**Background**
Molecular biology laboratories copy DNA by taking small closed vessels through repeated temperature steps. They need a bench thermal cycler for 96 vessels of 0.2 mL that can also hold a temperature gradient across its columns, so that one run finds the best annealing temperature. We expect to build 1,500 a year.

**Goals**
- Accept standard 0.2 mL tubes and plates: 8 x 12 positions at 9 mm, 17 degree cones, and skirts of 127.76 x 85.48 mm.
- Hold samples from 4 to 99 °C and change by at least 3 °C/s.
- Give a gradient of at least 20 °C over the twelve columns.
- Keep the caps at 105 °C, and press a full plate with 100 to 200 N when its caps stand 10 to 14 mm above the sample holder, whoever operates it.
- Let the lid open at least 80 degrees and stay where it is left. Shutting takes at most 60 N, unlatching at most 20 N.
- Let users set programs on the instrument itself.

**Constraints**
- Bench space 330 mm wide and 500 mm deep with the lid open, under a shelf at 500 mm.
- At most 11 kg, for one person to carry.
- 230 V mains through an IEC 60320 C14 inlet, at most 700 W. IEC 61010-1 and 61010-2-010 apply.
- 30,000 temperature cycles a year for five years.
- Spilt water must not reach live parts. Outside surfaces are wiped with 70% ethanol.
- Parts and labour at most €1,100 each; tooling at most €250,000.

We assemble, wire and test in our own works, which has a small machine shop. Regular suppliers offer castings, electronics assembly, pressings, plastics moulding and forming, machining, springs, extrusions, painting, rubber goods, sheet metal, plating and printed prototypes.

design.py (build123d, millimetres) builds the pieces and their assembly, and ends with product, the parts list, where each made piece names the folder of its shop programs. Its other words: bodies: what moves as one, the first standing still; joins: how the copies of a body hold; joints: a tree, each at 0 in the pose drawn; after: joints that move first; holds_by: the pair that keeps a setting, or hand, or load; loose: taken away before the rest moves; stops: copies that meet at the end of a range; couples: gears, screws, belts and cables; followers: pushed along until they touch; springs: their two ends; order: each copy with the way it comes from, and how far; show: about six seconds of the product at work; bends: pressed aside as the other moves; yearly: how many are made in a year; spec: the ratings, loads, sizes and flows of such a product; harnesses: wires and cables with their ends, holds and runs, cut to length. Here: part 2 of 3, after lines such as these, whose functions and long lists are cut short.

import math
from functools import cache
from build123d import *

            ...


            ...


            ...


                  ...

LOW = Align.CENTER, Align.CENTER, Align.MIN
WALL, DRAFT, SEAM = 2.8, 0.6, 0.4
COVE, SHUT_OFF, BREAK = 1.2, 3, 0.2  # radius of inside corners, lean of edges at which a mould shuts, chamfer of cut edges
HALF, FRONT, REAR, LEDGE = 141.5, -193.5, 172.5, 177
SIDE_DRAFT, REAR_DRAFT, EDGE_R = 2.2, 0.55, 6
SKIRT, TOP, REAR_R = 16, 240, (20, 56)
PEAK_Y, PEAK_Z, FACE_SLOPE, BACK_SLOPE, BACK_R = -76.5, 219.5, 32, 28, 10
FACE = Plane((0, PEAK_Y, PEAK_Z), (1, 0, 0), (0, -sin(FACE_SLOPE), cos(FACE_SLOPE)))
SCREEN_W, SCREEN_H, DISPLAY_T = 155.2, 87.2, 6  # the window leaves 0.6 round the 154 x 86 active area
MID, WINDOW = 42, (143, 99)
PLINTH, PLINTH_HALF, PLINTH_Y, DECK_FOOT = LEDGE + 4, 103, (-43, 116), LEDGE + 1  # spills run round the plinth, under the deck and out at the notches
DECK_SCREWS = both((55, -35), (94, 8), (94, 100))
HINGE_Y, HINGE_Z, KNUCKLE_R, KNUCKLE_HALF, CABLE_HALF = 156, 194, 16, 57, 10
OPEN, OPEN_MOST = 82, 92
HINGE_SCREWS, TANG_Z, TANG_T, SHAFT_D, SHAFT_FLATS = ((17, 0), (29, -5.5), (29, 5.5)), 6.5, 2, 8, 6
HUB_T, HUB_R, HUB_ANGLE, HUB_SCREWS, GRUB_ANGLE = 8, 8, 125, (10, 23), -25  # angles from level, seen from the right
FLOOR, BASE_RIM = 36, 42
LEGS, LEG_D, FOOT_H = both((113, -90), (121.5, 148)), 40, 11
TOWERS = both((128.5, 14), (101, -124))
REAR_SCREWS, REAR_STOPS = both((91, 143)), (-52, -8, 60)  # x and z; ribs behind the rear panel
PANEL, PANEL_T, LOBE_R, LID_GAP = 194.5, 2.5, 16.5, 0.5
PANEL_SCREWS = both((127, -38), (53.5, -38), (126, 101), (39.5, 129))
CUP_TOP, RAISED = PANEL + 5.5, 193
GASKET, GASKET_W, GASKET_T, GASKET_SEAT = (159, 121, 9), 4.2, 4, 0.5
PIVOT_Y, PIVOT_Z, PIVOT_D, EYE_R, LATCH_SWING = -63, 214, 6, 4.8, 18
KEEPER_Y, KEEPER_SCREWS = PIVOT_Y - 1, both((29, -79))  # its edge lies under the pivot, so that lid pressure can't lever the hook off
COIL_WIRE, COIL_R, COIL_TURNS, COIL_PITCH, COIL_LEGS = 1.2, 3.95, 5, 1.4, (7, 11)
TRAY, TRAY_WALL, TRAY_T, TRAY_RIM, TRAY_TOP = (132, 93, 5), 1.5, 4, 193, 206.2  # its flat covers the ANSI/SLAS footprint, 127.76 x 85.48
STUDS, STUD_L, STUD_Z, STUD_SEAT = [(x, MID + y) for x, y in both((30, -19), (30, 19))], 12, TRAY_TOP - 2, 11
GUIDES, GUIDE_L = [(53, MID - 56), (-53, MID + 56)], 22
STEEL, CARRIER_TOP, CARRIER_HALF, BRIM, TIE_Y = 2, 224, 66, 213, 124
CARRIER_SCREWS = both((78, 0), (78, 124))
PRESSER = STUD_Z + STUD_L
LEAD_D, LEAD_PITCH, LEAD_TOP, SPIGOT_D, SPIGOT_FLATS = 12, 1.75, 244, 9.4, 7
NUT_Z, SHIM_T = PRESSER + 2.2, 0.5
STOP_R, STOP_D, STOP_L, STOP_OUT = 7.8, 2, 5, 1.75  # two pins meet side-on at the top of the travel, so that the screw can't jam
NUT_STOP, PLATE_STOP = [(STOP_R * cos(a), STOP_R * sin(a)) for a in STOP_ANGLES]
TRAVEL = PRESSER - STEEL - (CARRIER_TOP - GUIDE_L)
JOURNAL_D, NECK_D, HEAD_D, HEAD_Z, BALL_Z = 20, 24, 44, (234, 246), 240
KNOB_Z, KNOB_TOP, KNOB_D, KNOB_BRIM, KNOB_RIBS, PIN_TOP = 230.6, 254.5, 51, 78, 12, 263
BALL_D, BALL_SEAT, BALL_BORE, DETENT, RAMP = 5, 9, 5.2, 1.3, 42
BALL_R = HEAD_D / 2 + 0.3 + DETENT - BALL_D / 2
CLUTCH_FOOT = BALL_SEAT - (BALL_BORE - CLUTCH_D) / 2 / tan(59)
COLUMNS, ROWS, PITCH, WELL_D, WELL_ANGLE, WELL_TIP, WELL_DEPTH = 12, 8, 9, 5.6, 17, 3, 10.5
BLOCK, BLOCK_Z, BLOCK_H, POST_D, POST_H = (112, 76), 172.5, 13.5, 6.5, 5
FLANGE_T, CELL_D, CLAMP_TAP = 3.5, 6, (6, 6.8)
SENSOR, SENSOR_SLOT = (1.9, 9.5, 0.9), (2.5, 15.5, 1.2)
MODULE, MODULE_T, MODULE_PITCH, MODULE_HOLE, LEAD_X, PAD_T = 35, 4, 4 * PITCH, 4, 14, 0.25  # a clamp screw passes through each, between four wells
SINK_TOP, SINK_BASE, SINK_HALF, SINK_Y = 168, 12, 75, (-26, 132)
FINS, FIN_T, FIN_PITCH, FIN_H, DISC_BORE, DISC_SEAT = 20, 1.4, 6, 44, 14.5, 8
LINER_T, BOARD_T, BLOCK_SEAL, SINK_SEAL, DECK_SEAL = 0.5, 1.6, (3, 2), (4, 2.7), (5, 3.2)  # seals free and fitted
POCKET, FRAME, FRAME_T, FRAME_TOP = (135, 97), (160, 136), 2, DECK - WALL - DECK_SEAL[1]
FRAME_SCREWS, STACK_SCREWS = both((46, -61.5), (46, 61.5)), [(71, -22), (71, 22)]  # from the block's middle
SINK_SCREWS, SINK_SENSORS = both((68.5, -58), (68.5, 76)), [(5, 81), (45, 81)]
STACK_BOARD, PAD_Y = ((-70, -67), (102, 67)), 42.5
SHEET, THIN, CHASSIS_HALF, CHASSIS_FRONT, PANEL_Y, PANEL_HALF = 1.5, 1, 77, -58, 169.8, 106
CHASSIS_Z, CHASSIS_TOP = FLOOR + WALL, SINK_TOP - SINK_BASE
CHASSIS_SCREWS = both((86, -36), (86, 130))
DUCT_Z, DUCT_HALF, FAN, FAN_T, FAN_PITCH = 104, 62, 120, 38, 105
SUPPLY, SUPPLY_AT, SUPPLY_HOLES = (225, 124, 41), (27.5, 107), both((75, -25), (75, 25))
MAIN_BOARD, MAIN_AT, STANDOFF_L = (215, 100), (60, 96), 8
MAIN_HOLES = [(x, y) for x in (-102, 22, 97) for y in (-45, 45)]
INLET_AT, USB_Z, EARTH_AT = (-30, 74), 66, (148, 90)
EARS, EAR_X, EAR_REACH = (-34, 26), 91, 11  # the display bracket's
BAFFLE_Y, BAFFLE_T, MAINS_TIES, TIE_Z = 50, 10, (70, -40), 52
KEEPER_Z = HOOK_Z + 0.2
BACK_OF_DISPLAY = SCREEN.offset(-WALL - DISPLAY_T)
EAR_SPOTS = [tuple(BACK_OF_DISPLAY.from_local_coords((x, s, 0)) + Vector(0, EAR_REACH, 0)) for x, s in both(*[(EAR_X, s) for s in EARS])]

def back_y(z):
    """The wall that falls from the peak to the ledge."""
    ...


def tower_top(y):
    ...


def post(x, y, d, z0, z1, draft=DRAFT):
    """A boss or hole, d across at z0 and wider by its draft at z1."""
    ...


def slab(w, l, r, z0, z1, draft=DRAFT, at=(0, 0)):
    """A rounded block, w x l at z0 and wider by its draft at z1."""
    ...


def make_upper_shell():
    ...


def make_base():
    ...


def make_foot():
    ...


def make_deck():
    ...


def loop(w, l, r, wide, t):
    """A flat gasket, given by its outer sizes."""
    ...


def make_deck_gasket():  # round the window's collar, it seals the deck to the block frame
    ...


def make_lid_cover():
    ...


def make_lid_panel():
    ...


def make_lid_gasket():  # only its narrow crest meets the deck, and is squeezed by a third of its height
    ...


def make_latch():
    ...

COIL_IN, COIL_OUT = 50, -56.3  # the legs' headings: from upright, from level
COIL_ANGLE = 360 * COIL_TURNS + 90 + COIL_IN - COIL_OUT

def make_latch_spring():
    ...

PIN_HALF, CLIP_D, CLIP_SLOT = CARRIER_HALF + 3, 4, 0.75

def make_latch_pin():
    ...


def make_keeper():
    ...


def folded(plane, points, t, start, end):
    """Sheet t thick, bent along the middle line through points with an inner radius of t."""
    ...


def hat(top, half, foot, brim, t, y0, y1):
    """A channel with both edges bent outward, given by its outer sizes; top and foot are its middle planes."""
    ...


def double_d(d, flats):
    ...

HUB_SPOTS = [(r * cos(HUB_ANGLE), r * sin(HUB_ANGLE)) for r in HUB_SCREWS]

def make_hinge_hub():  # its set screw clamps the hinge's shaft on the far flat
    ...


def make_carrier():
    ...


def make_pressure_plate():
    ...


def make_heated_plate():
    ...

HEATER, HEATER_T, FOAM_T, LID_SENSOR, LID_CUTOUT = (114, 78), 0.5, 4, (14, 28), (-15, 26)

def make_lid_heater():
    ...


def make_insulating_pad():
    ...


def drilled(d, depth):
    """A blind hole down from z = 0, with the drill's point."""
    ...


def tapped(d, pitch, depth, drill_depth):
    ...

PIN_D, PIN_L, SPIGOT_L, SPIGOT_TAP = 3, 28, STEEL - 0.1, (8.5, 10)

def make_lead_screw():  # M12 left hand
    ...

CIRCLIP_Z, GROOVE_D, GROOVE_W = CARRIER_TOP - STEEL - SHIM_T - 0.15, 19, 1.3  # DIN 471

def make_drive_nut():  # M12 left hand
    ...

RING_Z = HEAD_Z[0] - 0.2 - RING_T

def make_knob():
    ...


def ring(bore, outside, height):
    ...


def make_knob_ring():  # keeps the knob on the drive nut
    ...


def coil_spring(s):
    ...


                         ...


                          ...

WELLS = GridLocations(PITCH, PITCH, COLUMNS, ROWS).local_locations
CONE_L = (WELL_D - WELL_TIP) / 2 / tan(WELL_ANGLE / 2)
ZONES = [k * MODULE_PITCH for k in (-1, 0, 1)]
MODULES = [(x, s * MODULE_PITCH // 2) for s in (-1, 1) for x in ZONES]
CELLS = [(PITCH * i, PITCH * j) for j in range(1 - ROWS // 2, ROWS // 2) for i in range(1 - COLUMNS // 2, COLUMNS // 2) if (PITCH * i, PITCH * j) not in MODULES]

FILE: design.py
PEDESTAL = PITCH * (COLUMNS - 1) + POST_D + 0.3, PITCH * (ROWS - 1) + POST_D + 0.3, POST_D / 2 + 0.15


@cache
def make_block():
    with BuildPart() as well:  # tube 0.2 hole
        Cone(WELL_TIP / 2, WELL_D / 2, CONE_L, align=(Align.CENTER, Align.CENTER, Align.MAX))
        add(drilled(WELL_TIP, WELL_DEPTH))
    with BuildPart() as block:
        with BuildSketch():
            RectangleRounded(*BLOCK, 3)
        extrude(amount=FLANGE_T)
        add(slab(*PEDESTAL, FLANGE_T, BLOCK_H - POST_H, 0))  # stiffens the block between the clamp screws
        with Locations([(x, y, FLANGE_T) for x, y in CELLS]):
            Cylinder(CELL_D / 2, BLOCK_H, align=LOW, mode=Mode.SUBTRACT)
        with Locations(WELLS):
            Cylinder(POST_D / 2, BLOCK_H, align=LOW)
            add(Pos(Z=BLOCK_H) * well.part, mode=Mode.SUBTRACT)
        add([Location((x, y, 0), (180, 0, 0)) * tapped(3, 0.5, *CLAMP_TAP) for x, y in MODULES], mode=Mode.SUBTRACT)
        with BuildSketch(), Locations([(x, -BLOCK[1] / 2) for x in ZONES]):  # the sensors' slots
            SlotOverall(2 * SENSOR_SLOT[1], SENSOR_SLOT[0], 90)
        extrude(amount=SENSOR_SLOT[2], mode=Mode.SUBTRACT)
    return block.part


def make_pcr_plate():
    lean, top = tan(WELL_ANGLE / 2), 10
    with BuildPart() as tube:
        with BuildSketch(Plane.XZ):
            shoulder = (6 - WELL_D) / 2 / lean
            Polygon((0, -9.7), (WELL_D / 2 - 9.3 * lean, -9.3), (3, shoulder), (3, top - 0.5), (2.6, top - 0.5), (2.6, shoulder), (WELL_D / 2 - 0.4 - 9 * lean, -9), (0, -9), align=None)
        revolve(axis=Axis.Z)
    with BuildPart() as plate:
        with BuildSketch(Plane.XY.offset(top)):
            RectangleRounded(117, 81, 3)
            with Locations(WELLS):
                Circle(2.6, mode=Mode.SUBTRACT)
        extrude(amount=-1)
        with Locations(WELLS):
            add(tube.part)
    return plate.part


STACK_BOARD_Z = SINK_TOP + LINER_T
BOARD_TOP, FLANGE_Z = STACK_BOARD_Z + BOARD_T, BLOCK_Z + FLANGE_T
FRAME_FOOT, LIP_Z = BOARD_TOP + SINK_SEAL[1], FLANGE_Z + BLOCK_SEAL[1]
RIDGE, RIDGE_T = (BLOCK[0] + 5.4, BLOCK[1] + 0.6), 1.5


def make_block_frame():  # it stands on the stack board and carries only its seals; its channel takes the skirt of an ANSI/SLAS plate
    (w, l), t = POCKET, FRAME_T
    with BuildPart() as frame:
        add(slab(*FRAME, 6, FRAME_TOP - t, FRAME_TOP, 0))
        add(slab(w + 2 * t, l + 2 * t, 7.5, FRAME_FOOT, FRAME_TOP - 1))
        add([post(x, y, 10, BOARD_TOP, FRAME_TOP - 1) for x, y in FRAME_SCREWS])
        fillet(frame.faces().filter_by(Plane.XY).sort_by(Axis.Z)[-2].inner_wires().edges(), t / 2)
        add([slab(1.2, 8, 0.3, FRAME_FOOT, FRAME_TOP - 1, at=(x, y - math.copysign(8, y))) for x, y in FRAME_SCREWS])
        add(slab(w, l, 5.5, FRAME_FOOT + t, FRAME_TOP), mode=Mode.SUBTRACT)
        add(slab(RIDGE[0] + 2 * RIDGE_T, RIDGE[1] + 2 * RIDGE_T, 3 + RIDGE_T, LIP_Z + t, FRAME_FOOT + 1))
        fillet(frame.edges().filter_by_position(Axis.Z, FRAME_FOOT + t - 0.1, FRAME_FOOT + t + 0.1), t / 2)
        fillet(frame.edges().sort_by_distance((w / 2, 0, FRAME_TOP))[0], COVE)
        add(slab(*RIDGE, 3, LIP_Z, FRAME_FOOT), mode=Mode.SUBTRACT)
        add([post(x, y, 6.4, BOARD_TOP + t, FRAME_TOP) for x, y in FRAME_SCREWS], mode=Mode.SUBTRACT)
        with BuildSketch(Plane.XY.offset(BOARD_TOP)):
            RectangleRounded(PEDESTAL[0] + 0.8, PEDESTAL[1] + 0.8, PEDESTAL[2] + 0.4)
            with Locations(FRAME_SCREWS):
                Circle(1.8)
        extrude(amount=FRAME_TOP - BOARD_TOP, mode=Mode.SUBTRACT)
    return frame.part


def make_block_gasket():  # it hugs the pedestal
    wide = (BLOCK[0] - PEDESTAL[0]) / 2
    return loop(*BLOCK, PEDESTAL[2] + wide, wide, BLOCK_SEAL[0])


def make_sink_gasket():  # under the frame, it shuts the modules' room
    return loop(POCKET[0], POCKET[1] + 2 * FRAME_T, 7.5, 4, SINK_SEAL[0])


def make_thermal_pad():
    with BuildPart() as pad:
        Box(MODULE, MODULE, PAD_T, align=LOW)
        Hole(MODULE_HOLE / 2)
    return pad.part


def make_peltier_module():
    with BuildPart() as module:
        Box(MODULE, MODULE, MODULE_T, align=LOW)
        Hole(MODULE_HOLE / 2)
        with Locations([Location((x, -MODULE / 2, BOARD_TOP + 0.5 - SINK_TOP - PAD_T), (90, 0, 0)) for x in (-LEAD_X, LEAD_X)]):
            Cylinder(0.5, 8.5, align=LOW)
    return module.part


SENSOR_Y, SENSOR_Z, SENSOR_LEAD_X = SENSOR_SLOT[1] - BLOCK[1] / 2 - 1.5, BLOCK_Z + SENSOR_SLOT[2], 0.45


def make_block_sensor():  # from its inner end and its glued face; its leads have slack, and lie on their pads
    wire, pad = 0.25, BOARD_TOP - SENSOR_Z + 0.125
    way = [(0.5 - SENSOR[1], -0.45), (-12.4, -0.45), (-13, pad + 0.5), (-14.4, pad + 0.5), (-15.4, pad + 1.6), (-16.8, pad), (-PAD_Y - SENSOR_Y - 1.5, pad)]
    with BuildPart() as sensor:
        Box(*SENSOR, align=(Align.CENTER, Align.MAX, Align.MAX))
        add([folded(Plane.YZ, way, wire, x - wire / 2, x + wire / 2) for x in (SENSOR_LEAD_X, -SENSOR_LEAD_X)])
    return sensor.part


GUARD, GUARD_LEADS = (13.5, 2.4, 5.4), (5.5, 8.5)


def make_block_cut_out():  # against the flange's right end, its leads on the stack board
    length, thick, high = GUARD
    with BuildPart() as cut_out:
        with Locations((GUARD_LEADS[0] - 3, 0, 0.7)):
            Box(length, thick, high, align=(Align.MAX, Align.MIN, Align.MIN))
        for x, z in zip(GUARD_LEADS, (2.4, 4.4)):
            with Locations((x + 0.3, thick / 2, z)):
                Box(x, 0.6, 0.6, align=(Align.MAX, Align.CENTER, Align.MAX))
            with Locations((x, thick / 2 - 0.3, 0)):
                Box(0.6, 0.6, z, align=(Align.CENTER, Align.MIN, Align.MIN))
                Box(0.6, 3.4, 0.6, align=(Align.CENTER, Align.MIN, Align.MIN))
    return cut_out.part


def sink_section():
    edges = [(k - (FINS - 1) / 2) * FIN_PITCH for k in range(FINS)]
    comb = [p for x in edges for p in ((x - FIN_T / 2, -SINK_BASE), (x - FIN_T / 2, -SINK_BASE - FIN_H), (x + FIN_T / 2, -SINK_BASE - FIN_H), (x + FIN_T / 2, -SINK_BASE))]
    return [(SINK_HALF, -SINK_BASE), (SINK_HALF, 0), (-SINK_HALF, 0), (-SINK_HALF, -SINK_BASE), *comb]


SINK_TAPS, SINK_TAP = FRAME_SCREWS + STACK_SCREWS + SINK_SENSORS, (7, 8)


def make_heat_sink():
    with BuildPart() as sink:
        with BuildSketch(Plane.XZ.offset(MID - SINK_Y[1])):
            Polygon(*sink_section(), align=None)
        extrude(amount=SINK_Y[1] - SINK_Y[0])
        with Locations(SINK_TAPS):
            add(tapped(3, 0.5, *SINK_TAP), mode=Mode.SUBTRACT)
        with Locations([Location((x, y, -SINK_BASE - FIN_H), (180, 0, 0)) for x, y in MODULES]):  # the clamp screws and their springs
            CounterBoreHole(1.7, DISC_BORE / 2, FIN_H + SINK_BASE - DISC_SEAT, FIN_H + SINK_BASE)
        with Locations(SINK_SCREWS):
            Hole(2, SINK_BASE)
    return sink.part


BOARD_WINDOW = 2 * MODULE_PITCH + MODULE + 1.4, MODULE_PITCH + MODULE + 1.4


def round_modules(right, hole, t):
    """A sheet with a window for the modules, as far as x = right."""
    (left, front), (_, rear) = STACK_BOARD
    with BuildPart() as sheet:
        with BuildSketch():
            with Locations(((left + right) / 2, (front + rear) / 2)):
                RectangleRounded(right - left, rear - front, 2)
            RectangleRounded(*BOARD_WINDOW, 1, mode=Mode.SUBTRACT)
            with Locations(FRAME_SCREWS + STACK_SCREWS):
                Circle(hole / 2, mode=Mode.SUBTRACT)
        extrude(amount=t)
    return sheet.part


def make_stack_board():
    return round_modules(STACK_BOARD[1][0], 3.2, BOARD_T)


def make_board_liner():  # insulates the stack board and seals it to the sink
    return round_modules(SINK_HALF + 1, 3.4, LINER_T)


# ---- Chassis and electrics


def make_main_board():
    with BuildPart() as board:
        with BuildSketch():
            RectangleRounded(*MAIN_BOARD, 2)
            with Locations(MAIN_HOLES):
                Circle(1.6, mode=Mode.SUBTRACT)
        extrude(amount=BOARD_T)
    return board.part


SUPPLY_SCREWS = [(SUPPLY_AT[0] + y, SUPPLY_AT[1] + z) for y, z in SUPPLY_HOLES]
BOARD_SCREWS = [(MAIN_AT[0] + y, MAIN_AT[1] + z) for y, z in MAIN_HOLES]
BOARD_X = CHASSIS_HALF - SHEET + STANDOFF_L
INLET_CUT = (27.5, 47.5)


@cache
def make_chassis():
    end, neck = PANEL_Y - 3 * SHEET, CHASSIS_HALF - 2 * SHEET - 1.5
    with BuildPart() as chassis:
        add(hat(CHASSIS_TOP - SHEET / 2, CHASSIS_HALF, CHASSIS_Z + SHEET / 2, CHASSIS_SCREWS[0][0] + 7, SHEET, CHASSIS_FRONT, end))
        add(folded(Plane.YZ, [(end, CHASSIS_TOP - SHEET / 2), (PANEL_Y - SHEET / 2, CHASSIS_TOP - SHEET / 2), (PANEL_Y - SHEET / 2, 140)], SHEET, -neck, neck))
        with BuildSketch(Plane.XZ.offset(-PANEL_Y)):  # rear panel
            with Locations((0, BASE_RIM + 0.5)):
                RectangleRounded(2 * PANEL_HALF, CHASSIS_TOP - BASE_RIM - 7, 4, align=(Align.CENTER, Align.MIN))
        extrude(amount=SHEET)
        with BuildSketch(Plane.XZ.offset(-PANEL_Y)):
            with Locations((0, 127.5)), GridLocations(9.6, 0, 13, 1):  # the sink's exhaust
                RectangleRounded(8, 44, 2)
            with Locations((-89, 82)), GridLocations(7, 36, 3, 2):  # the supply's exhaust
                SlotOverall(33, 5, 90)
            with Locations(INLET_AT):  # IEC 60320 C14 with switch
                RectangleRounded(*INLET_CUT, 1)
            with Locations((BOARD_X + BOARD_T + 3.7, USB_Z)):  # USB-A
                RectangleRounded(9, 16.5, 1)
            with Locations(REAR_SCREWS):
                Circle(2.7)
        extrude(amount=SHEET, mode=Mode.SUBTRACT)
        with BuildSketch(Plane.XY.offset(CHASSIS_TOP)):
            with Locations((0, sum(SINK_Y) / 2)):
                RectangleRounded(2 * DUCT_HALF - 4, SINK_Y[1] - SINK_Y[0] + 2, 1)
            with Locations([(x, MID + y) for x, y in SINK_SCREWS]):
                Circle(2.25)
            with Locations(CHASSIS_SCREWS):
                Circle(2.7)
        extrude(amount=CHASSIS_Z - CHASSIS_TOP, mode=Mode.SUBTRACT)
        for x, holes in ((-CHASSIS_HALF, [(p, 4.5) for p in SUPPLY_SCREWS] + [(EARTH_AT, 4)]), (CHASSIS_HALF - SHEET, [(p, 4.2) for p in BOARD_SCREWS])):
            with BuildSketch(Plane.YZ.offset(x)):
                for spot, d in holes:
                    with Locations(spot):
                        Circle(d / 2)
                if x > 0:
                    with Locations((28, 76)):  # the fan draws air past the main board
                        SlotOverall(110, 32)
            extrude(amount=SHEET, mode=Mode.SUBTRACT)
    return chassis.part


FAN_SCREWS = [(x, MID + y) for x, y in both((FAN_PITCH / 2, -FAN_PITCH / 2), (FAN_PITCH / 2, FAN_PITCH / 2))]


def make_duct():
    front, flange, neck = SINK_Y[0] - 1.5, CHASSIS_TOP - SHEET - THIN / 2, DUCT_HALF - 2 * THIN - 1
    with BuildPart() as duct:
        add(hat(DUCT_Z + THIN / 2, DUCT_HALF, flange, CHASSIS_HALF - 2 * SHEET, THIN, front + 2, PANEL_Y - 3.5))
        add(folded(Plane.YZ, [(front + 2, DUCT_Z + THIN / 2), (front, DUCT_Z + THIN / 2), (front, flange)], THIN, -neck, neck))
        with BuildSketch(Plane.XY.offset(DUCT_Z)):
            with Locations((0, MID)):
                Circle(FAN / 2 - 4)
            with Locations(FAN_SCREWS):
                Circle(2.7)
        extrude(amount=THIN, mode=Mode.SUBTRACT)
        with Locations([(x, MID + y, flange) for x, y in SINK_SCREWS]):
            Cylinder(2.25, THIN, mode=Mode.SUBTRACT)
    return duct.part


DISPLAY, DISPLAY_BOARD = (165, 100), (126, 72, 9)


def make_display_bracket():
    with BuildPart() as bracket:
        with BuildSketch(BACK_OF_DISPLAY) as flat:
            with Locations((0, -2)):
                Rectangle(2 * EAR_X - 18, DISPLAY[1] - 4)
            with Locations([(0, s - 7) for s in EARS]):
                Rectangle(2 * EAR_X + 12, 8)
            RectangleRounded(DISPLAY_BOARD[0] + 0.6, DISPLAY_BOARD[1] + 0.6, 0.5, mode=Mode.SUBTRACT)  # locates the display
        extrude(amount=-THIN)
        for (x, y, z), s in zip(EAR_SPOTS, sorted(EARS * 2)):
            root, knee = (BACK_OF_DISPLAY.from_local_coords((0, s + along, -THIN / 2)) for along in (-4, -THIN / 2 * tan(FACE_SLOPE / 2)))
            add(folded(Plane.YZ, [(root.Y, root.Z), (knee.Y, knee.Z), (y + 5.5, knee.Z)], THIN, x - 6, x + 6))
        with Locations(EAR_SPOTS):
            Hole(2, 3)
    return bracket.part


def make_display():
    with BuildPart() as display:
        Box(*DISPLAY, DISPLAY_T, align=LOW)
        Box(*DISPLAY_BOARD, align=(Align.CENTER, Align.CENTER, Align.MAX))
    return display.part


TERMINAL_Y = [-54.25 + 9.5 * k for k in range(9)]  # L, N, earth, three minus, three plus


def make_power_supply():
    length, width, height = SUPPLY
    with BuildPart() as supply:
        with Locations((-8.5, 0)):
            Box(length - 17, width, height, align=LOW)
        Box(length, width, 1.5, align=LOW)
        with Locations([(length / 2 - 9.5, y) for y in TERMINAL_Y]):
            Box(15, 9.5, height - 13, align=LOW)
            Cylinder(3.3, height - 10.5, align=LOW)
        with Locations((38 - length / 2, 0, height)):  # its own fan
            Hole(30, 2)
        with Locations(SUPPLY_HOLES):
            Hole(2, 4)
    return supply.part


def make_air_baffle():  # across the supply's bay, so that its fan draws from the chin and can't breathe its own air
    x, z = -CHASSIS_HALF - SUPPLY[2], SUPPLY_AT[1] - SUPPLY[1] / 2
    roof, step, floor = LEDGE - WALL - 0.5, BASE_RIM + 1, SKIRT + WALL + 0.7
    side = lambda z: WALL + 0.5 - HALF - (LEDGE - z) * tan(SIDE_DRAFT)
    with BuildPart() as baffle:
        with BuildSketch():
            Polygon((x, z), (x, roof), (side(roof), roof), (side(step), step), (-139.2, step), (-139.2, floor), (-98.5, floor), (-98.5, z), align=None)
        extrude(amount=BAFFLE_T)
    return baffle.part


def make_fan_frame():
    with BuildPart() as frame:
        with BuildSketch(Plane.XY, Plane.XY.offset(FAN_T - 5)):
            RectangleRounded(FAN, FAN, 6)
        extrude(amount=5)
        Cylinder(FAN / 2 - 0.2, FAN_T, align=LOW)
        Hole(FAN / 2 - 2.2, FAN_T)
        Cylinder(27, 4.5, align=LOW)
        Box(FAN - 3, 4.6, 4.5, align=LOW)
        Box(4.6, FAN - 3, 4.5, align=LOW)
        with GridLocations(FAN_PITCH, FAN_PITCH, 2, 2):
            Hole(2.2, FAN_T)
    return frame.part


def make_fan_rotor():
    with BuildPart() as rotor:
        with Locations((0, 0, 4.9)):
            Cylinder(27, FAN_T - 5.4, align=LOW)
        with Locations((0, 0, FAN_T / 2 + 2)), PolarLocations(37, 7):
            Box(34, 34, 1.6, rotation=(50, 0, 0))
    return rotor.part


SWITCH_Y, SOCKET_Y = 14, -13.5
INLET_TABS = {"L": (-7, SOCKET_Y - 2), "N": (7, SOCKET_Y - 2), "E": (0, SOCKET_Y + 2), "L1": (-4, SWITCH_Y - 3.5), "N1": (4, SWITCH_Y - 3.5), "L2": (-4, SWITCH_Y + 3.5), "N2": (4, SWITCH_Y + 3.5)}
SWITCH_WELL, ROCKER_Z, ROCKER_TILT, ROCKER_DEPTH, TRUNNION_D, TRUNNION_L = (19.2, 13), 2, 9, 3, 1.2, 15
STEM_D, STEM_L, PLUNGER_D, PLUNGER_L = 5, 11, 3, 6.5
CAM_DEPTH, CAM_SLOPE, CAM_HALF, CAM_R = 12, 20, 5, 1  # the cam's flanks meet so far behind the rocker's axis
PLUNGER_TIP = (CAM_DEPTH * cos(CAM_SLOPE) - PLUNGER_D / 2) / cos(CAM_SLOPE + ROCKER_TILT) + PLUNGER_D / 2
ROCKER_SPRING = dict(wire=0.4, outer=2.8, rate=2.4, free_length=8, fitted_length=PLUNGER_TIP - PLUNGER_L)


def make_mains_inlet():  # IEC 60320 C14
    ledge = [(x, -ROCKER_DEPTH / cos(ROCKER_TILT) - x * tan(ROCKER_TILT)) for x in (CAM_HALF, SWITCH_WELL[0] / 2)]
    half = [(CAM_HALF, -CAM_DEPTH - CAM_HALF * tan(CAM_SLOPE)), *ledge, (SWITCH_WELL[0] / 2, ROCKER_Z)]
    with BuildPart() as inlet:
        add([slab(31, 51.5, 2, 0, 3, 0), slab(INLET_CUT[0] - 0.4, INLET_CUT[1] - 0.4, 2.3, -24, 0, 0)])
        with BuildSketch(Plane((0, SOCKET_Y, 3))):
            Polygon((-12.3, -8.3), (12.3, -8.3), (12.3, 3.3), (7.3, 8.3), (-7.3, 8.3), (-12.3, 3.3), align=None)
        extrude(amount=-16.5, mode=Mode.SUBTRACT)
        with Locations([(*INLET_TABS[k], -14) for k in "LNE"]):
            Box(2, 4, 15.5, align=LOW)
        with Locations([(*p, -24) for p in INLET_TABS.values()]):
            Box(0.8, 4.8, 16)
        with BuildSketch(Plane((0, SWITCH_Y, ROCKER_Z), (1, 0, 0), (0, -1, 0))) as well:  # a ledge stops the rocker each way, and its plunger clicks over the cam between them; the contacts are left out
            Polygon((0, -CAM_DEPTH), *half, *[(-x, z) for x, z in half[::-1]], align=None)
            fillet(well.vertices().sort_by_distance((0, -CAM_DEPTH, 0))[0], CAM_R)
        extrude(amount=SWITCH_WELL[1] / 2, both=True, mode=Mode.SUBTRACT)
        with Locations(Location((0, SWITCH_Y, ROCKER_Z), (90, 0, 0))):
            Cylinder(TRUNNION_D / 2 + 0.05, TRUNNION_L + 0.4, mode=Mode.SUBTRACT)
        with Locations((0, 0.3, 3)):  # fuse drawer
            Box(23, 7, 1)
        for s in (1, -1):  # snaps
            with BuildSketch(Plane.XZ):
                Polygon((s * 13.25, -SHEET - 0.1), (s * 14.4, -SHEET - 0.1), (s * 13.25, -SHEET - 7), align=None)
            extrude(amount=4, both=True)
    return inlet.part


def make_mains_rocker():
    with BuildPart() as rocker:
        with BuildSketch(Plane.XZ):
            Polygon((-8.8, 3.2), (0, 1.8), (8.8, 3.2), (8.2, -ROCKER_DEPTH), (-8.2, -ROCKER_DEPTH), align=None)
        extrude(amount=6.3, both=True)
        Cylinder(TRUNNION_D / 2, TRUNNION_L, rotation=(90, 0, 0))
        with BuildSketch():  # the stem guides plunger and spring
            Circle(STEM_D / 2)
        extrude(amount=-STEM_L)
        with Locations((0, 0, -STEM_L)):
            Cylinder(PLUNGER_D / 2 + 0.1, STEM_L, align=LOW, mode=Mode.SUBTRACT)
    return rocker.part


def make_rocker_plunger():  # from the spring's seat
    with BuildPart() as plunger:
        Cylinder(PLUNGER_D / 2, PLUNGER_L - PLUNGER_D / 2, align=LOW)
        with Locations((0, 0, PLUNGER_L - PLUNGER_D / 2)):
            Sphere(PLUNGER_D / 2)
    return plunger.part


def make_rocker_spring(): return coil_spring(ROCKER_SPRING)


BARREL = (35, KNUCKLE_HALF - WALL - 0.4)


def make_hinge_body():  # along z
    with BuildPart() as body:
        with Locations((0, 0, BARREL[0])):
            Cylinder(6, BARREL[1] - BARREL[0], align=LOW)
        with Locations((0, TANG_Z - TANG_T / 2, CABLE_HALF + 2)):
            Box(18, TANG_T, BARREL[0], align=LOW)
        with Locations((0, 0, BARREL[0] + 3)):
            Cylinder(SHAFT_D / 2, 30, align=LOW, mode=Mode.SUBTRACT)
        with Locations([Location((y, TANG_Z, x), (90, 0, 0)) for x, y in HINGE_SCREWS]):
            Hole(1.7, TANG_T)
    return body.part


def make_hinge_shaft():
    with BuildPart() as shaft:
        with Locations((0, 0, BARREL[0] + 3)):
            Cylinder(SHAFT_D / 2, CARRIER_HALF - BARREL[0] - 3.2, align=LOW)
        with BuildSketch(Plane.XY.offset(KNUCKLE_HALF)):
            add(double_d(SHAFT_D, SHAFT_FLATS))
        extrude(amount=CARRIER_HALF + HUB_T - KNUCKLE_HALF)
        chamfer(shaft.edges().group_by(Axis.Z)[-1], 0.6)
    return shaft.part


def lug_part(w, l, h, tab):
    """A sensor or cut-out with a screw tab at the origin and its body toward +x."""
    with BuildPart() as part:
        Box(9, w, tab, align=LOW)
        with Locations((4.5 + l / 2, 0)):
            Box(l, w, h, align=LOW)
        Hole(1.6, tab)
    return part.part


def chip(w, l, h):
    with BuildPart() as part:
        Box(w, l, h, align=LOW)
    return part.part


def make_tie_mount():
    with BuildPart() as mount:
        Box(12.5, 12.5, 1.2, align=LOW)
        Box(5, 7, 3.6, align=LOW)
        with Locations((0, 0, 1.2)):
            Box(5, 3.4, 1.4, align=LOW, mode=Mode.SUBTRACT)
    return mount.part


# ---- Standard parts

HEADS = {2.9: (5.5, 2.4), 3: (5.6, 2.4), 3.5: (6.6, 2.9), 4: (8, 3.1), 4.2: (8, 3.5)}


def screw(d, length, head=None, socket=None, point=False):
    wide, high = head or HEADS[d]
    with BuildPart() as part:
        with BuildSketch(Plane.XZ):
            tip = (0.1 * d, 0.8 * d) if point else (0.39 * d, 0.12 * d)
            Polygon((0, -length), (tip[0], -length), (d / 2, tip[1] - length), (d / 2, 0), (wide / 2, 0), (wide / 2, 0.5 * high), (0.36 * wide if high < d else 0.45 * wide, high), (0, high), align=None)
        revolve(axis=Axis.Z)
        with BuildSketch(Plane.XY.offset(high)):
            if socket:
                RegularPolygon(socket / 2, 6, major_radius=False)
            else:
                Rectangle(d, d / 4)
                Rectangle(d / 4, d)
        extrude(amount=-0.6 * high, mode=Mode.SUBTRACT)
    return part.part


def clinch_nut():
    with BuildPart() as nut:
        add([ring(4, 7.9, 2), ring(4, 5.4, -0.9)])
    return nut.part


def hex_nut():
    with BuildPart() as nut:
        with BuildSketch():
            RegularPolygon(3.5, 6, major_radius=False)
            Circle(2, mode=Mode.SUBTRACT)
        extrude(amount=3.2)
    return nut.part


def clip(groove, outside, t, gap):
    with BuildPart() as part:
        add(ring(groove, outside, t))
        Box(gap, outside, t, align=(Align.CENTER, Align.MAX, Align.MIN), mode=Mode.SUBTRACT)
    return part.part


DISC_H, DISC_Z = 0.875, SINK_TOP - DISC_SEAT  # as fitted, at 797 N, 0.66 MPa on a module; 1.1 free, so the screw is set 0.9 turn past snug


def disc_spring():
    with BuildPart() as disc:
        with BuildSketch(Plane.XZ):
            Polygon((7, 0), (7, 0.8), (3.6, DISC_H), (3.6, DISC_H - 0.8), align=None)
        revolve(axis=Axis.Z)
    return disc.part


def set_screw(d, length, socket):
    with BuildPart() as part:
        Cylinder(d / 2, length, align=(Align.CENTER, Align.CENTER, Align.MAX))
        chamfer(part.edges().sort_by(Axis.Z)[0], 0.45)
        with BuildSketch():
            RegularPolygon(socket / 2, 6, major_radius=False)
        extrude(amount=-2.3, mode=Mode.SUBTRACT)
    return part.part


def rod(d, length):
    with BuildPart() as part:
        Cylinder(d / 2, length, align=LOW)
        chamfer(part.edges().filter_by(GeomType.CIRCLE), min(d / 10, 0.3))
    return part.part


# ---- Places

AXLE = Pos(0, HINGE_Y, HINGE_Z)
LID = AXLE * Rot(-OPEN, 0, 0) * AXLE.inverse()
STACK = Pos(0, MID, 0)
DOWN, RIGHT, BACK, AHEAD = Rot(180, 0, 0), Rot(0, 90, 0), Rot(-90, 0, 0), Rot(90, 0, 0)
HINGES = [Plane((0, 0, 0), (0, s, 0), (s, 0, 0)).location for s in (1, -1)]
HUBS = [LID * AXLE * Plane.YZ.offset(x).location for x in (CARRIER_HALF, -CARRIER_HALF - HUB_T)]
SUPPLY_PLACE = Plane((-CHASSIS_HALF, *SUPPLY_AT), (0, -1, 0), (-1, 0, 0)).location
INLET_PLACE = Plane((INLET_AT[0], PANEL_Y, INLET_AT[1]), (-1, 0, 0), (0, 1, 0)).location
ROCKER_PLACE = INLET_PLACE * Pos(0, SWITCH_Y, ROCKER_Z) * Rot(0, -ROCKER_TILT, 0)
PLUNGER_PLACE = ROCKER_PLACE * DOWN * Pos(Z=ROCKER_SPRING["fitted_length"])
COIL_PLACE = Plane((COIL_PITCH * COIL_ANGLE / 720, PIVOT_Y, PIVOT_Z), (0, -cos(COIL_IN), -sin(COIL_IN)), (-1, 0, 0)).location
MOUNT_AT = 0, HINGE_Y + KNUCKLE_R - WALL + 0.08, 182
TRAY_PLACE = LID * STACK * Pos(Z=TRAY_TOP)

if __name__ == "__main__":
    m3x6, m4x8, m4x10 = screw(3, 6), screw(4, 8), screw(4, 10)
    tap9, tap13, tap16 = screw(3.5, 9.5, point=True), screw(3.5, 13, point=True), screw(4.2, 16, point=True)
    button, cap_screw = screw(4, 8, (7.6, 2.2), 2.5), screw(3, 20, (5.5, 3), 2.5)
    foot, pad, module, sensor, disc, nut = make_foot(), make_thermal_pad(), make_peltier_module(), make_block_sensor(), disc_spring(), clinch_nut()
    hinge_body, hinge_shaft, hub, mount = make_hinge_body(), make_hinge_shaft(), make_hinge_hub(), make_tie_mount()
    assembly = Compound(children=[
        Location() * make_base(),  # Base-1
        *[Pos(x, y) * foot for x, y in LEGS],  # Foot
        *[Pos(x, y, 6) * DOWN * tap16 for x, y in LEGS],  # Foot screw
        Location() * make_chassis(),  # Chassis-1
        *[Pos(x, y, CHASSIS_Z + SHEET) * nut for x, y in CHASSIS_SCREWS],  # Press nut
        *[Pos(x, PANEL_Y - SHEET, z) * AHEAD * nut for x, z in REAR_SCREWS],  # Press nut
        *[Pos(x, y, DUCT_Z + THIN) * nut for x, y in FAN_SCREWS],  # Press nut
        *[Pos(x, y, FLOOR) * DOWN * m4x8 for x, y in CHASSIS_SCREWS],  # Chassis screw
        *[Pos(CHASSIS_HALF - SHEET, y, z) * RIGHT * ring(3, 4.2, STANDOFF_L) for y, z in BOARD_SCREWS],  # Board standoff
        Plane.YZ.location * Pos(*MAIN_AT, BOARD_X) * make_main_board(),  # Main board-1
        *[Pos(BOARD_X + BOARD_T, y, z) * RIGHT * m3x6 for y, z in BOARD_SCREWS],  # Board screw
        Pos(-CHASSIS_HALF, *EARTH_AT) * RIGHT * rod(4, 12),  # Earth stud-1
        Pos(SHEET + 1.1 - CHASSIS_HALF, *EARTH_AT) * RIGHT * ring(4.1, 7.6, 0.9),  # Earth lock washer-1
        Pos(SHEET + 2 - CHASSIS_HALF, *EARTH_AT) * RIGHT * hex_nut(),  # Earth nut-1
        SUPPLY_PLACE * make_power_supply(),  # Power supply-1
        *[Pos(SHEET - CHASSIS_HALF, y, z) * RIGHT * screw(4, 5) for y, z in SUPPLY_SCREWS],  # Supply screw
        Plane.XZ.offset(-BAFFLE_Y).location * make_air_baffle(),  # Air baffle-1
        INLET_PLACE * make_mains_inlet(),  # Mains inlet-1
        ROCKER_PLACE * make_mains_rocker(),  # Mains rocker-1
        ROCKER_PLACE * DOWN * make_rocker_spring(),  # Rocker spring-1
        PLUNGER_PLACE * make_rocker_plunger(),  # Rocker plunger-1
        Location() * make_duct(),  # Duct-1
        STACK * Pos(Z=DUCT_Z) * DOWN * make_fan_frame(),  # Fan frame-1
        STACK * Pos(Z=DUCT_Z) * DOWN * make_fan_rotor(),  # Fan rotor-1
        *[Pos(x, y, DUCT_Z - FAN_T) * DOWN * screw(4, 45) for x, y in FAN_SCREWS],  # Fan screw
        STACK * Pos(Z=SINK_TOP) * make_heat_sink(),  # Heat sink-1
        *[STACK * Pos(x, y, CHASSIS_TOP - SHEET - THIN) * DOWN * m4x10 for x, y in SINK_SCREWS],  # Sink screw
        STACK * Pos(*SINK_SENSORS[0], SINK_TOP) * lug_part(7, 10, 4.5, 1.3),  # Sink sensor-1
        STACK * Pos(*SINK_SENSORS[1], SINK_TOP) * lug_part(10, 12, 4.5, 1.3),  # Sink cut-out-1
        *[STACK * Pos(x, y, SINK_TOP + 1.3) * m3x6 for x, y in SINK_SENSORS],  # Sensor screw

        *[STACK * Pos(x, y, z) * pad for z in (SINK_TOP, BLOCK_Z - PAD_T) for x, y in MODULES],  # Thermal pad
        STACK * Pos(Z=SINK_TOP) * make_board_liner(),  # Board liner-1
        STACK * Pos(Z=STACK_BOARD_Z) * make_stack_board(),  # Stack board-1
        *[STACK * Pos(x, y, BOARD_TOP) * screw(3, 8) for x, y in STACK_SCREWS],  # Stack screw
        *[STACK * Pos(x, y, SINK_TOP + PAD_T) * Rot(0, 0, 180 * (y > 0)) * module for x, y in MODULES],  # Peltier module
        STACK * Pos(Z=BLOCK_Z) * make_block(),  # Block-1
        *[STACK * Pos(x, SENSOR_Y, SENSOR_Z) * sensor for x in ZONES],  # Block sensor
        STACK * Pos(BLOCK[0] / 2, 0, BOARD_TOP) * Rot(0, 0, -90) * make_block_cut_out(),  # Block cut-out-1
        *[STACK * Pos(x, y, DISC_Z - DISC_H) * turn * disc for turn in (Location(), DOWN) for x, y in MODULES],  # Disc spring
        *[STACK * Pos(x, y, DISC_Z - 2 * DISC_H) * DOWN * ring(3.2, 9, 0.8) for x, y in MODULES],  # Clamp washer
        *[STACK * Pos(x, y, DISC_Z - 2 * DISC_H - 0.8) * DOWN * cap_screw for x, y in MODULES],  # Clamp screw
        STACK * Pos(Z=(FLANGE_Z + LIP_Z - BLOCK_SEAL[0]) / 2) * make_block_gasket(),  # Block gasket-1
        STACK * Pos(Z=FRAME_FOOT - SINK_SEAL[0]) * make_sink_gasket(),  # Sink gasket-1
        STACK * make_block_frame(),  # Block frame-1
        *[STACK * Pos(x, y, BOARD_TOP + FRAME_T) * screw(3, 10) for x, y in FRAME_SCREWS],  # Frame screw
        Location() * make_upper_shell(),  # Upper shell-1
        *[Pos(x, y, tower_top(y)) * DOWN * ring(4, 5, -6) for x, y in TOWERS],  # Insert
        *[Pos(x, HINGE_Y + y, HINGE_Z + TANG_Z) * DOWN * ring(3, 4, -4) for x, y in both(*HINGE_SCREWS)],  # Hinge insert
        *[Pos(x, y, tower_top(y) - WALL) * DOWN * m4x10 for x, y in TOWERS],  # Shell screw
        *[Pos(x, REAR + (LEDGE - z + 4) * tan(REAR_DRAFT), z) * BACK * m4x10 for x, z in REAR_SCREWS],  # Shell screw
        BACK_OF_DISPLAY.location * make_display(),  # Display-1
        Location() * make_display_bracket(),  # Display bracket-1
        *[Pos(x, y, z - THIN) * DOWN * tap13 for x, y, z in EAR_SPOTS],  # Bracket screw
        Pos(Z=KEEPER_Z) * make_keeper(),  # Keeper-1
        *[Pos(x, y, KEEPER_Z) * DOWN * tap9 for x, y in KEEPER_SCREWS],  # Keeper screw
        Location() * make_deck(),  # Deck-1
        STACK * Pos(Z=FRAME_TOP - (DECK_SEAL[0] - DECK_SEAL[1]) / 2) * make_deck_gasket(),  # Deck gasket-1
        *[Pos(x, y, PLINTH - WALL) * DOWN * screw(2.9, 9.5, point=True) for x, y in DECK_SCREWS],  # Deck screw
        *[AXLE * side * hinge_body for side in HINGES],  # Hinge body
        *[LID * AXLE * side * Rot(0, 0, 90 + s * GRUB_ANGLE) * hinge_shaft for side, s in zip(HINGES, (1, -1))],  # Hinge shaft
        *[Pos(x, HINGE_Y + y, HINGE_Z + TANG_Z - TANG_T) * DOWN * m3x6 for x, y in both(*HINGE_SCREWS)],  # Hinge screw
        Pos(MOUNT_AT) * AHEAD * mount,  # Tie mount-1
        *[Pos(SHEET - CHASSIS_HALF, y, TIE_Z) * RIGHT * mount for y in MAINS_TIES],  # Mains tie mount
        LID * make_lid_cover(),  # Lid cover-1
        LID * make_lid_panel(),  # Lid panel-1
        *[LID * Pos(x, y, PANEL + 3) * DOWN * tap13 for x, y in PANEL_SCREWS],  # Panel screw
        LID * STACK * Pos(Z=RAISED + GASKET_SEAT - GASKET_T) * make_lid_gasket(),  # Lid gasket-1
        LID * make_carrier(),  # Carrier-1
        *[LID * Pos(x, y, BRIM - STEEL) * DOWN * tap13 for x, y in CARRIER_SCREWS],  # Carrier screw
        *[place * hub for place in HUBS],  # Hinge hub
        *[LID * AXLE * Pos(s * (CARRIER_HALF - STEEL), y, z) * Rot(0, -s * 90, 0) * button for s in (1, -1) for y, z in HUB_SPOTS],  # Hub screw
        *[place * Rot(0, 0, GRUB_ANGLE) * Pos(SHAFT_FLATS / 2 + 6, 0, HUB_T / 2) * RIGHT * set_screw(4, 6, 2) for place in HUBS],  # Hub set screw
        LID * make_latch(),  # Latch-1
        LID * COIL_PLACE * make_latch_spring(),  # Latch spring-1
        LID * Pos(0, PIVOT_Y, PIVOT_Z) * RIGHT * make_latch_pin(),  # Latch pin-1
        *[LID * Pos(s * (CARRIER_HALF + 0.12), PIVOT_Y, PIVOT_Z) * Rot(0, s * 90, 0) * Rot(0, 0, 180) * clip(CLIP_D, 9, 0.7, 3.3) for s in (1, -1)],  # Pin clip
        *[LID * Pos(x, y, CARRIER_TOP) * DOWN * ring(4, 7.1, GUIDE_L) for x, y in GUIDES],  # Guide post
        *[LID * Pos(x, y, CARRIER_TOP - GUIDE_L) * DOWN * ring(4.3, 12, 1) for x, y in GUIDES],  # Guide washer
        *[LID * Pos(x, y, CARRIER_TOP - GUIDE_L - 1) * DOWN * button for x, y in GUIDES],  # Guide screw
        *[LID * STACK * Pos(*at, z) * rod(STOP_D, STOP_L) for at, z in ((NUT_STOP, NUT_Z - STOP_OUT), (PLATE_STOP, PRESSER + STOP_OUT - STOP_L))],  # Stop pin
        LID * STACK * make_drive_nut(),  # Drive nut-1
        LID * STACK * Pos(Z=CIRCLIP_Z) * ring(JOURNAL_D + 0.1, 28, SHIM_T),  # Thrust washer-1
        LID * STACK * Pos(Z=CIRCLIP_Z - 1.2) * clip(GROOVE_D, 24.5, 1.2, 3.6),  # Circlip-1
        *[LID * STACK * Pos(s * CLUTCH_FOOT, 0, BALL_Z) * Rot(0, s * 90, 0) * make_clutch_spring() for s in (1, -1)],  # Clutch spring
        *[LID * STACK * Pos(s * BALL_R, 0, BALL_Z) * Solid.make_sphere(BALL_D / 2) for s in (1, -1)],  # Clutch ball
        LID * STACK * make_knob(),  # Knob-1
        LID * STACK * Pos(Z=RING_Z) * make_knob_ring(),  # Knob ring-1
        LID * STACK * Pos(Z=PRESSER) * make_lead_screw(),  # Lead screw-1
        LID * STACK * Pos(Z=PIN_TOP - PIN_L) * rod(PIN_D, PIN_L),  # Height pin-1
        LID * STACK * Pos(Z=PRESSER - STEEL) * make_pressure_plate(),  # Pressure plate-1
        LID * STACK * Pos(Z=PRESSER - STEEL) * DOWN * ring(4.3, 12, 1),  # Spigot washer-1
        LID * STACK * Pos(Z=PRESSER - STEEL - 1) * DOWN * button,  # Spigot screw-1
        TRAY_PLACE * make_heated_plate(),  # Heated plate-1
        *[LID * Pos(x, y, STUD_Z) * ring(4, 6, STUD_L) for x, y in STUDS],  # Plate stud
        *[LID * Pos(x, y, STUD_Z) * make_plate_spring() for x, y in STUDS],  # Plate spring
        *[LID * Pos(x, y, PRESSER) * ring(4.3, 9, 0.8) for x, y in STUDS],  # Stud washer
        *[LID * Pos(x, y, PRESSER + 0.8) * button for x, y in STUDS],  # Stud screw
        TRAY_PLACE * make_lid_heater(),  # Lid heater-1
        TRAY_PLACE * Pos(Z=HEATER_T) * make_insulating_pad(),  # Insulating pad-1
        TRAY_PLACE * Pos(*LID_SENSOR) * chip(4, 12, 3),  # Lid sensor-1
        TRAY_PLACE * Pos(*LID_CUTOUT, HEATER_T) * chip(7.5, 20, 3.6),  # Lid cut-out-1
        STACK * Pos(Z=BLOCK_Z + BLOCK_H) * make_pcr_plate(),  # PCR plate-1
    ])


def copies(name, count, first=1):
    return [f"{name}-{k}" for k in range(first, count + 1)]


def on_lid(x, y, z):
    """A point of the shut lid, where it stands when open."""
    return list((LID * Pos(x, y, z)).position)


def with_lid(x, y, z):
    """A direction of the shut lid, as it points when open."""
    return list((Rot(-OPEN, 0, 0) * Pos(x, y, z)).position)


def made(name, material, finish, **more):
    return {name: {"folder": name.lower().replace(" ", "_"), "material": material, "finish": finish, **more}}


def unit(name, sold_as, material, finish, grams, **more):
    return {name: {"bought": sold_as, "material": material, "finish": finish, "grams": grams, **more}}


def thread(d, pitch, start, end, male=False):
    return {"male": male, "d": d, "pitch": pitch, "from": list(start), "to": list(end)}


def put(names, way, travel):
    return {"put": [names] if isinstance(names, str) else names, "from": list(way), "travel": travel}


WHITE, GREY, ZINC, HOUSING, GALVANISED = "#f3f3f1 plastic", "#74859a plastic", "zinc steel", "PC-ABS V0", "galvanised steel DX51D"
UP, BELOW, LID_UP, LID_DOWN = (0, 0, 1), (0, 0, -1), with_lid(0, 0, 1), with_lid(0, 0, -1)
TURNS = 360 * TRAVEL / LEAD_PITCH
HOME = -OPEN - math.degrees(LID_GAP / (HINGE_Y - back_y(LEDGE) - BACK_R / 2))  # pushed past the latch, the skirt meets the ledge
PLATE_TOP, PLATE_GIVE = BLOCK_Z + BLOCK_H + 10, PRESSER - STEEL - TRAY_TOP - HEATER_T - FOAM_T
SQUEEZE, TOUCHING = 3.2, 360 * (TRAY_TOP - TRAY_T - PLATE_TOP) / LEAD_PITCH
CLAMPED = TOUCHING + 360 * SQUEEZE / LEAD_PITCH
PADDLE_GRIP, ON_BLOCK = on_lid(0, -46, 224), [*copies("Block sensor", 3), "Block cut-out-1"]
FAN_NAME = "axial fan 120 x 120 x 38, 24 V 12 W, 185 m3/h"
INLET_NAME = "IEC appliance inlet with switch and fuse, C14, 10 A, snap-in, 1.5 mm, rocker spring free length {free_length}, {rate} N/mm".format(**ROCKER_SPRING)
HINGE_NAME, LARGE_WASHER = "friction hinge insert (torque hinge), 8 mm shaft, 1.2 N m", "large washer ISO7093 M4, 12 x 1"
MOUNT_NAME = "self-adhesive cable tie mount 12.5 x 12.5"
COIL_ENDS = [(LID * COIL_PLACE * Rot(0, 0, turn) * Pos(COIL_R, leg, COIL_PITCH * turn / 360)).position for turn, leg in ((0, -COIL_LEGS[0]), (COIL_ANGLE, COIL_LEGS[1]))]


def spot(place, x, y, z):
    return list((place * Pos(x, y, z)).position)


def socket(board, ref, **more):
    return {"board": f"{board} board-1", "ref": ref, **more}


def end(on, by, at, out, **more):
    return {"on": on, "by": by, "at": list(at), "out": list(out), **more}


def tab(name):
    return end("Mains inlet-1", "spade 4.8", spot(INLET_PLACE, *INLET_TABS[name], -26), (0, -1, 0))


def terminal(k):
    return end("Power supply-1", "fork", spot(SUPPLY_PLACE, SUPPLY[0] / 2 - 9.5, TERMINAL_Y[k], SUPPLY[2] - 13), (0, -1, 0), row=[-1, 0, 0])


def leads(on, at, out, row, pitch=2):
    return end(on, "lead", at, out, row=list(row), pitch=pitch)


def act(name, joint, start, stop, grip, at, by, curve, source="worked"):
    return {"act": name, "joint": joint, "from": start, "to": stop, "grip": grip, "at": at, "hold": "Base-1", "by": by, "curve": curve, "source": source}


def heater_lead(x):
    return end("Lid heater-1", "lead", spot(TRAY_PLACE, x, HEATER[1] / 2 - 2, 2.2), LID_BACK)


def cut_out_lead(x):
    return end("Lid cut-out-1", "lead", spot(TRAY_PLACE, LID_CUTOUT[0] + x, LID_CUTOUT[1] + 10, 2.3), LID_BACK)


LID_BACK, MAINS = with_lid(0, 1, 0), "0.75 mm2"
HARNESSES = [
    *[{"name": f"Switch link {pole}", "after": "Mains inlet-1", "ends": {"socket": tab(pole), "switch": tab(pole + "1")}, "runs": [["socket", 42, "switch"]], "wires": [[f"{pole} in", "socket.1", "switch.1", f"{MAINS} {colour}", 6]]}
      for pole, colour in (("L", "brown"), ("N", "blue"))],
    {"name": "Mains", "after": "Mains inlet-1",
     "ends": {"L2": tab("L2"), "N2": tab("N2"), "E": tab("E"), "L": terminal(0), "N": terminal(1), "FG": terminal(2), "stud": end("Earth stud-1", "ring M4", (SHEET - CHASSIS_HALF, *EARTH_AT), (0, -0.7, -0.7), row=[1, 0, 0])},
     "holds": {"fork": {"at": [-64, 95, 58], "along": [-0.3, -1, -0.3]},
               **{name: {"tie": f"Mains tie mount-{k + 1}", "at": [SHEET - CHASSIS_HALF + 6.6, MAINS_TIES[k], TIE_Z], "along": [0, -1, 0]} for k, name in enumerate(("rear", "front"))}},
     "runs": [["L2", 68, "fork"], ["N2", 62, "fork"], ["E", 65, "stud"], ["stud", 56, "fork"], {"via": ["fork", 27, "rear", 111, "front"], "cover": "sleeve"},
              ["front", 112, [-76, -100, 50], "L"], ["front", 118, [-74, -104, 60], "N"], ["front", 132, [-72, -108, 70], "FG"]],
     "wires": [["L", "L2.1", "L.1", f"{MAINS} brown", 6], ["N", "N2.1", "N.1", f"{MAINS} blue", 6], ["PE", "E.1", "stud.1", "1 mm2 green-yellow"], ["PE", "stud.1", "FG.1", "1 mm2 green-yellow"]]},
    {"name": "24 V", "after": "Board screw-1", "ends": {"minus": terminal(5), "plus": terminal(6), "board": socket("Main", "J1")},
     "holds": {"fork": {"at": [-60, -104, 103], "along": [1, 0, 0]}},
     "runs": [["minus", 59, "fork"], ["plus", 59, "fork"], {"via": ["fork", 195, [60, -96, 80], "board"], "cover": "ties"}],
     "wires": [["+24V", "plus.1", "board.1", "AWG12 silicone red", 22], ["GND", "minus.1", "board.2", "AWG12 silicone black", 22]]},
    *[{"name": f"Zone {k}", "after": "Board screw-1", "ends": {"stack": socket("Stack", f"J{k}", keyed="by length and label"), "board": socket("Main", f"J{k + 1}", keyed="by length and label")},
       "runs": [["stack", 52, "board"]], "wires": [[f"Z{k}A", "stack.1", "board.1", "AWG18 silicone red", 6], [f"Z{k}B", "stack.2", "board.2", "AWG18 silicone black", 6]]} for k in (1, 2, 3)],
    {"name": "Block sensors", "after": "Board screw-1", "ends": {"stack": socket("Stack", "J4", keyed="by label"), "board": socket("Main", "J5", keyed="by label")}, "runs": [["stack", 54, [108, 84, 146], "board"]],
     "wires": [[f"PT{(pin + 1) // 2}" if pin % 2 else f"RET{pin // 2}>GND", f"stack.{pin}", f"board.{pin}", "AWG26 white" if pin % 2 else "AWG26 black", 0.001] for pin in range(1, 7)]},
    {"name": "Sink", "after": "Board screw-1",
     "ends": {"sensor": leads("Sink sensor-1", (SINK_SENSORS[0][0] + 14.5, MID + SINK_SENSORS[0][1], SINK_TOP + 2.5), (1, 0, 0), (0, 1, 0)),
              "cut-out": leads("Sink cut-out-1", (SINK_SENSORS[1][0] + 16.5, MID + SINK_SENSORS[1][1], SINK_TOP + 2.5), (1, 0, 0), (0, 1, 0)), "stack": socket("Stack", "J14", keyed="by length and label"), "board": socket("Main", "J6")},
     "holds": {"fork": {"at": [98, 123, 162], "along": [0.7, 0, -0.7]}},
     "runs": [["sensor", 90, [50, 134, 170], "fork"], ["cut-out", 40, "fork"], ["stack", 36, "fork"], ["fork", 50, [112, 116, 144], "board"]],
     "wires": [[net, start, stop, "AWG26 PTFE " + colour, 0.02] for net, start, stop, colour in (  # sink's and block's cut-outs lie in series
         ("NTC_SINK", "sensor.1", "board.1", "white"), ("GND", "sensor.2", "board.2", "black"), ("RUN", "cut-out.1", "board.3", "yellow"), ("TRIP", "cut-out.2", "stack.1", "yellow"), ("GND", "stack.2", "board.4", "black"))]},
    {"name": "Fan", "after": "Board screw-1", "ends": {"fan": leads("Fan frame-1", (44, MID - FAN / 2, DUCT_Z - 2.5), (0, -1, 0), (1, 0, 0)), "board": socket("Main", "J8")},
     "runs": [{"via": ["fan", 140, [62, -66, 101], [108, -60, 103], "board"], "cover": "twisted"}], "wires": [["FAN+", "fan.1", "board.1", "AWG24 red", 0.5], ["FAN-", "fan.2", "board.2", "AWG24 black", 0.5]]},
    {"name": "Display", "after": "Chassis screw-1",
     "ends": {"display": end("Display-1", "JST XH 4", spot(BACK_OF_DISPLAY.location, 40, 10, -DISPLAY_BOARD[2]), -FACE.z_dir, row=[1, 0, 0]), "board": socket("Main", "J9")},
     "runs": [{"via": ["display", 380, [30, -112, 130], [20, -120, 85], [70, -100, 62], [118, -72, 64], [126, -56, 110], "board"], "cover": "braid"}],  # long enough to plug with the top held clear
     "wires": [[net, f"board.{pin}", f"display.{pin}", f"AWG24 {colour}", amps] for pin, (net, colour, amps) in enumerate((("+5V", "red", 0.6), ("GND", "black", 0.6), ("TX", "yellow", 0.01), ("RX", "white", 0.01)), 1)]},
    {"name": "Lid", "after": "Guide screw-1",
     "ends": {"heater": heater_lead(2),
              "sensor": leads("Lid sensor-1", spot(TRAY_PLACE, LID_SENSOR[0], LID_SENSOR[1] + 6, 2), LID_BACK, (1, 0, 0)),
              "cut-out": cut_out_lead(-2), "board": socket("Main", "J7", after="@top")},
     "holds": {"fork": {"at": on_lid(0, 105, 211), "along": with_lid(0, 1, 0.4)},
               "tongue": {"tie": "Carrier-1", "at": on_lid(0, TIE_Y, CARRIER_TOP - STEEL - 2.2), "along": LID_BACK},
               "knuckle": {"tie": "Tie mount-1", "at": [0, MOUNT_AT[1] - 5.8, MOUNT_AT[2]], "along": [0, 0, -1], "after": "Hinge screw-1"}},
     "runs": [["heater", 35, "fork"], ["sensor", 44, "fork"], ["cut-out", 41, "fork"], ["fork", 22, "tongue"], {"via": ["tongue", 70, "knuckle"], "cover": "white braid"},
              {"via": ["knuckle", 400, [25, 154, 163], [100, 150, 163], [124, 150, 125], [124, 145, 62], [124, 105, 58], [126, 105, 115], "board"], "cover": "white braid"}],  # long enough to plug with the top held clear
     "wires": [["NTC_LID", "board.1", "sensor.1", "AWG22 silicone white", 0.001], ["GND", "board.2", "sensor.2", "AWG22 silicone white", 0.001], ["LID+", "board.3", "cut-out.1", "AWG22 silicone red", 3],
               ["LID-", "board.4", "heater.1", "AWG22 silicone black", 3]]},
    {"name": "Heater link", "after": "Lid cut-out-1", "ends": {"cut-out": cut_out_lead(2), "heater": heater_lead(-2)}, "runs": [["cut-out", 20, "heater"]], "wires": [["LID HOT", "cut-out.1", "heater.1", "AWG22 silicone red", 3]]},
]

product = {
    "name": "Gradient PCR thermal cycler, 96 x 0.2 mL",
    "yearly": 1500,
    "pieces": {
        **made("Base", HOUSING, GREY), **made("Upper shell", HOUSING, WHITE), **made("Deck", HOUSING, WHITE),
        **made("Lid cover", HOUSING, WHITE), **made("Lid panel", "PC V0", WHITE),
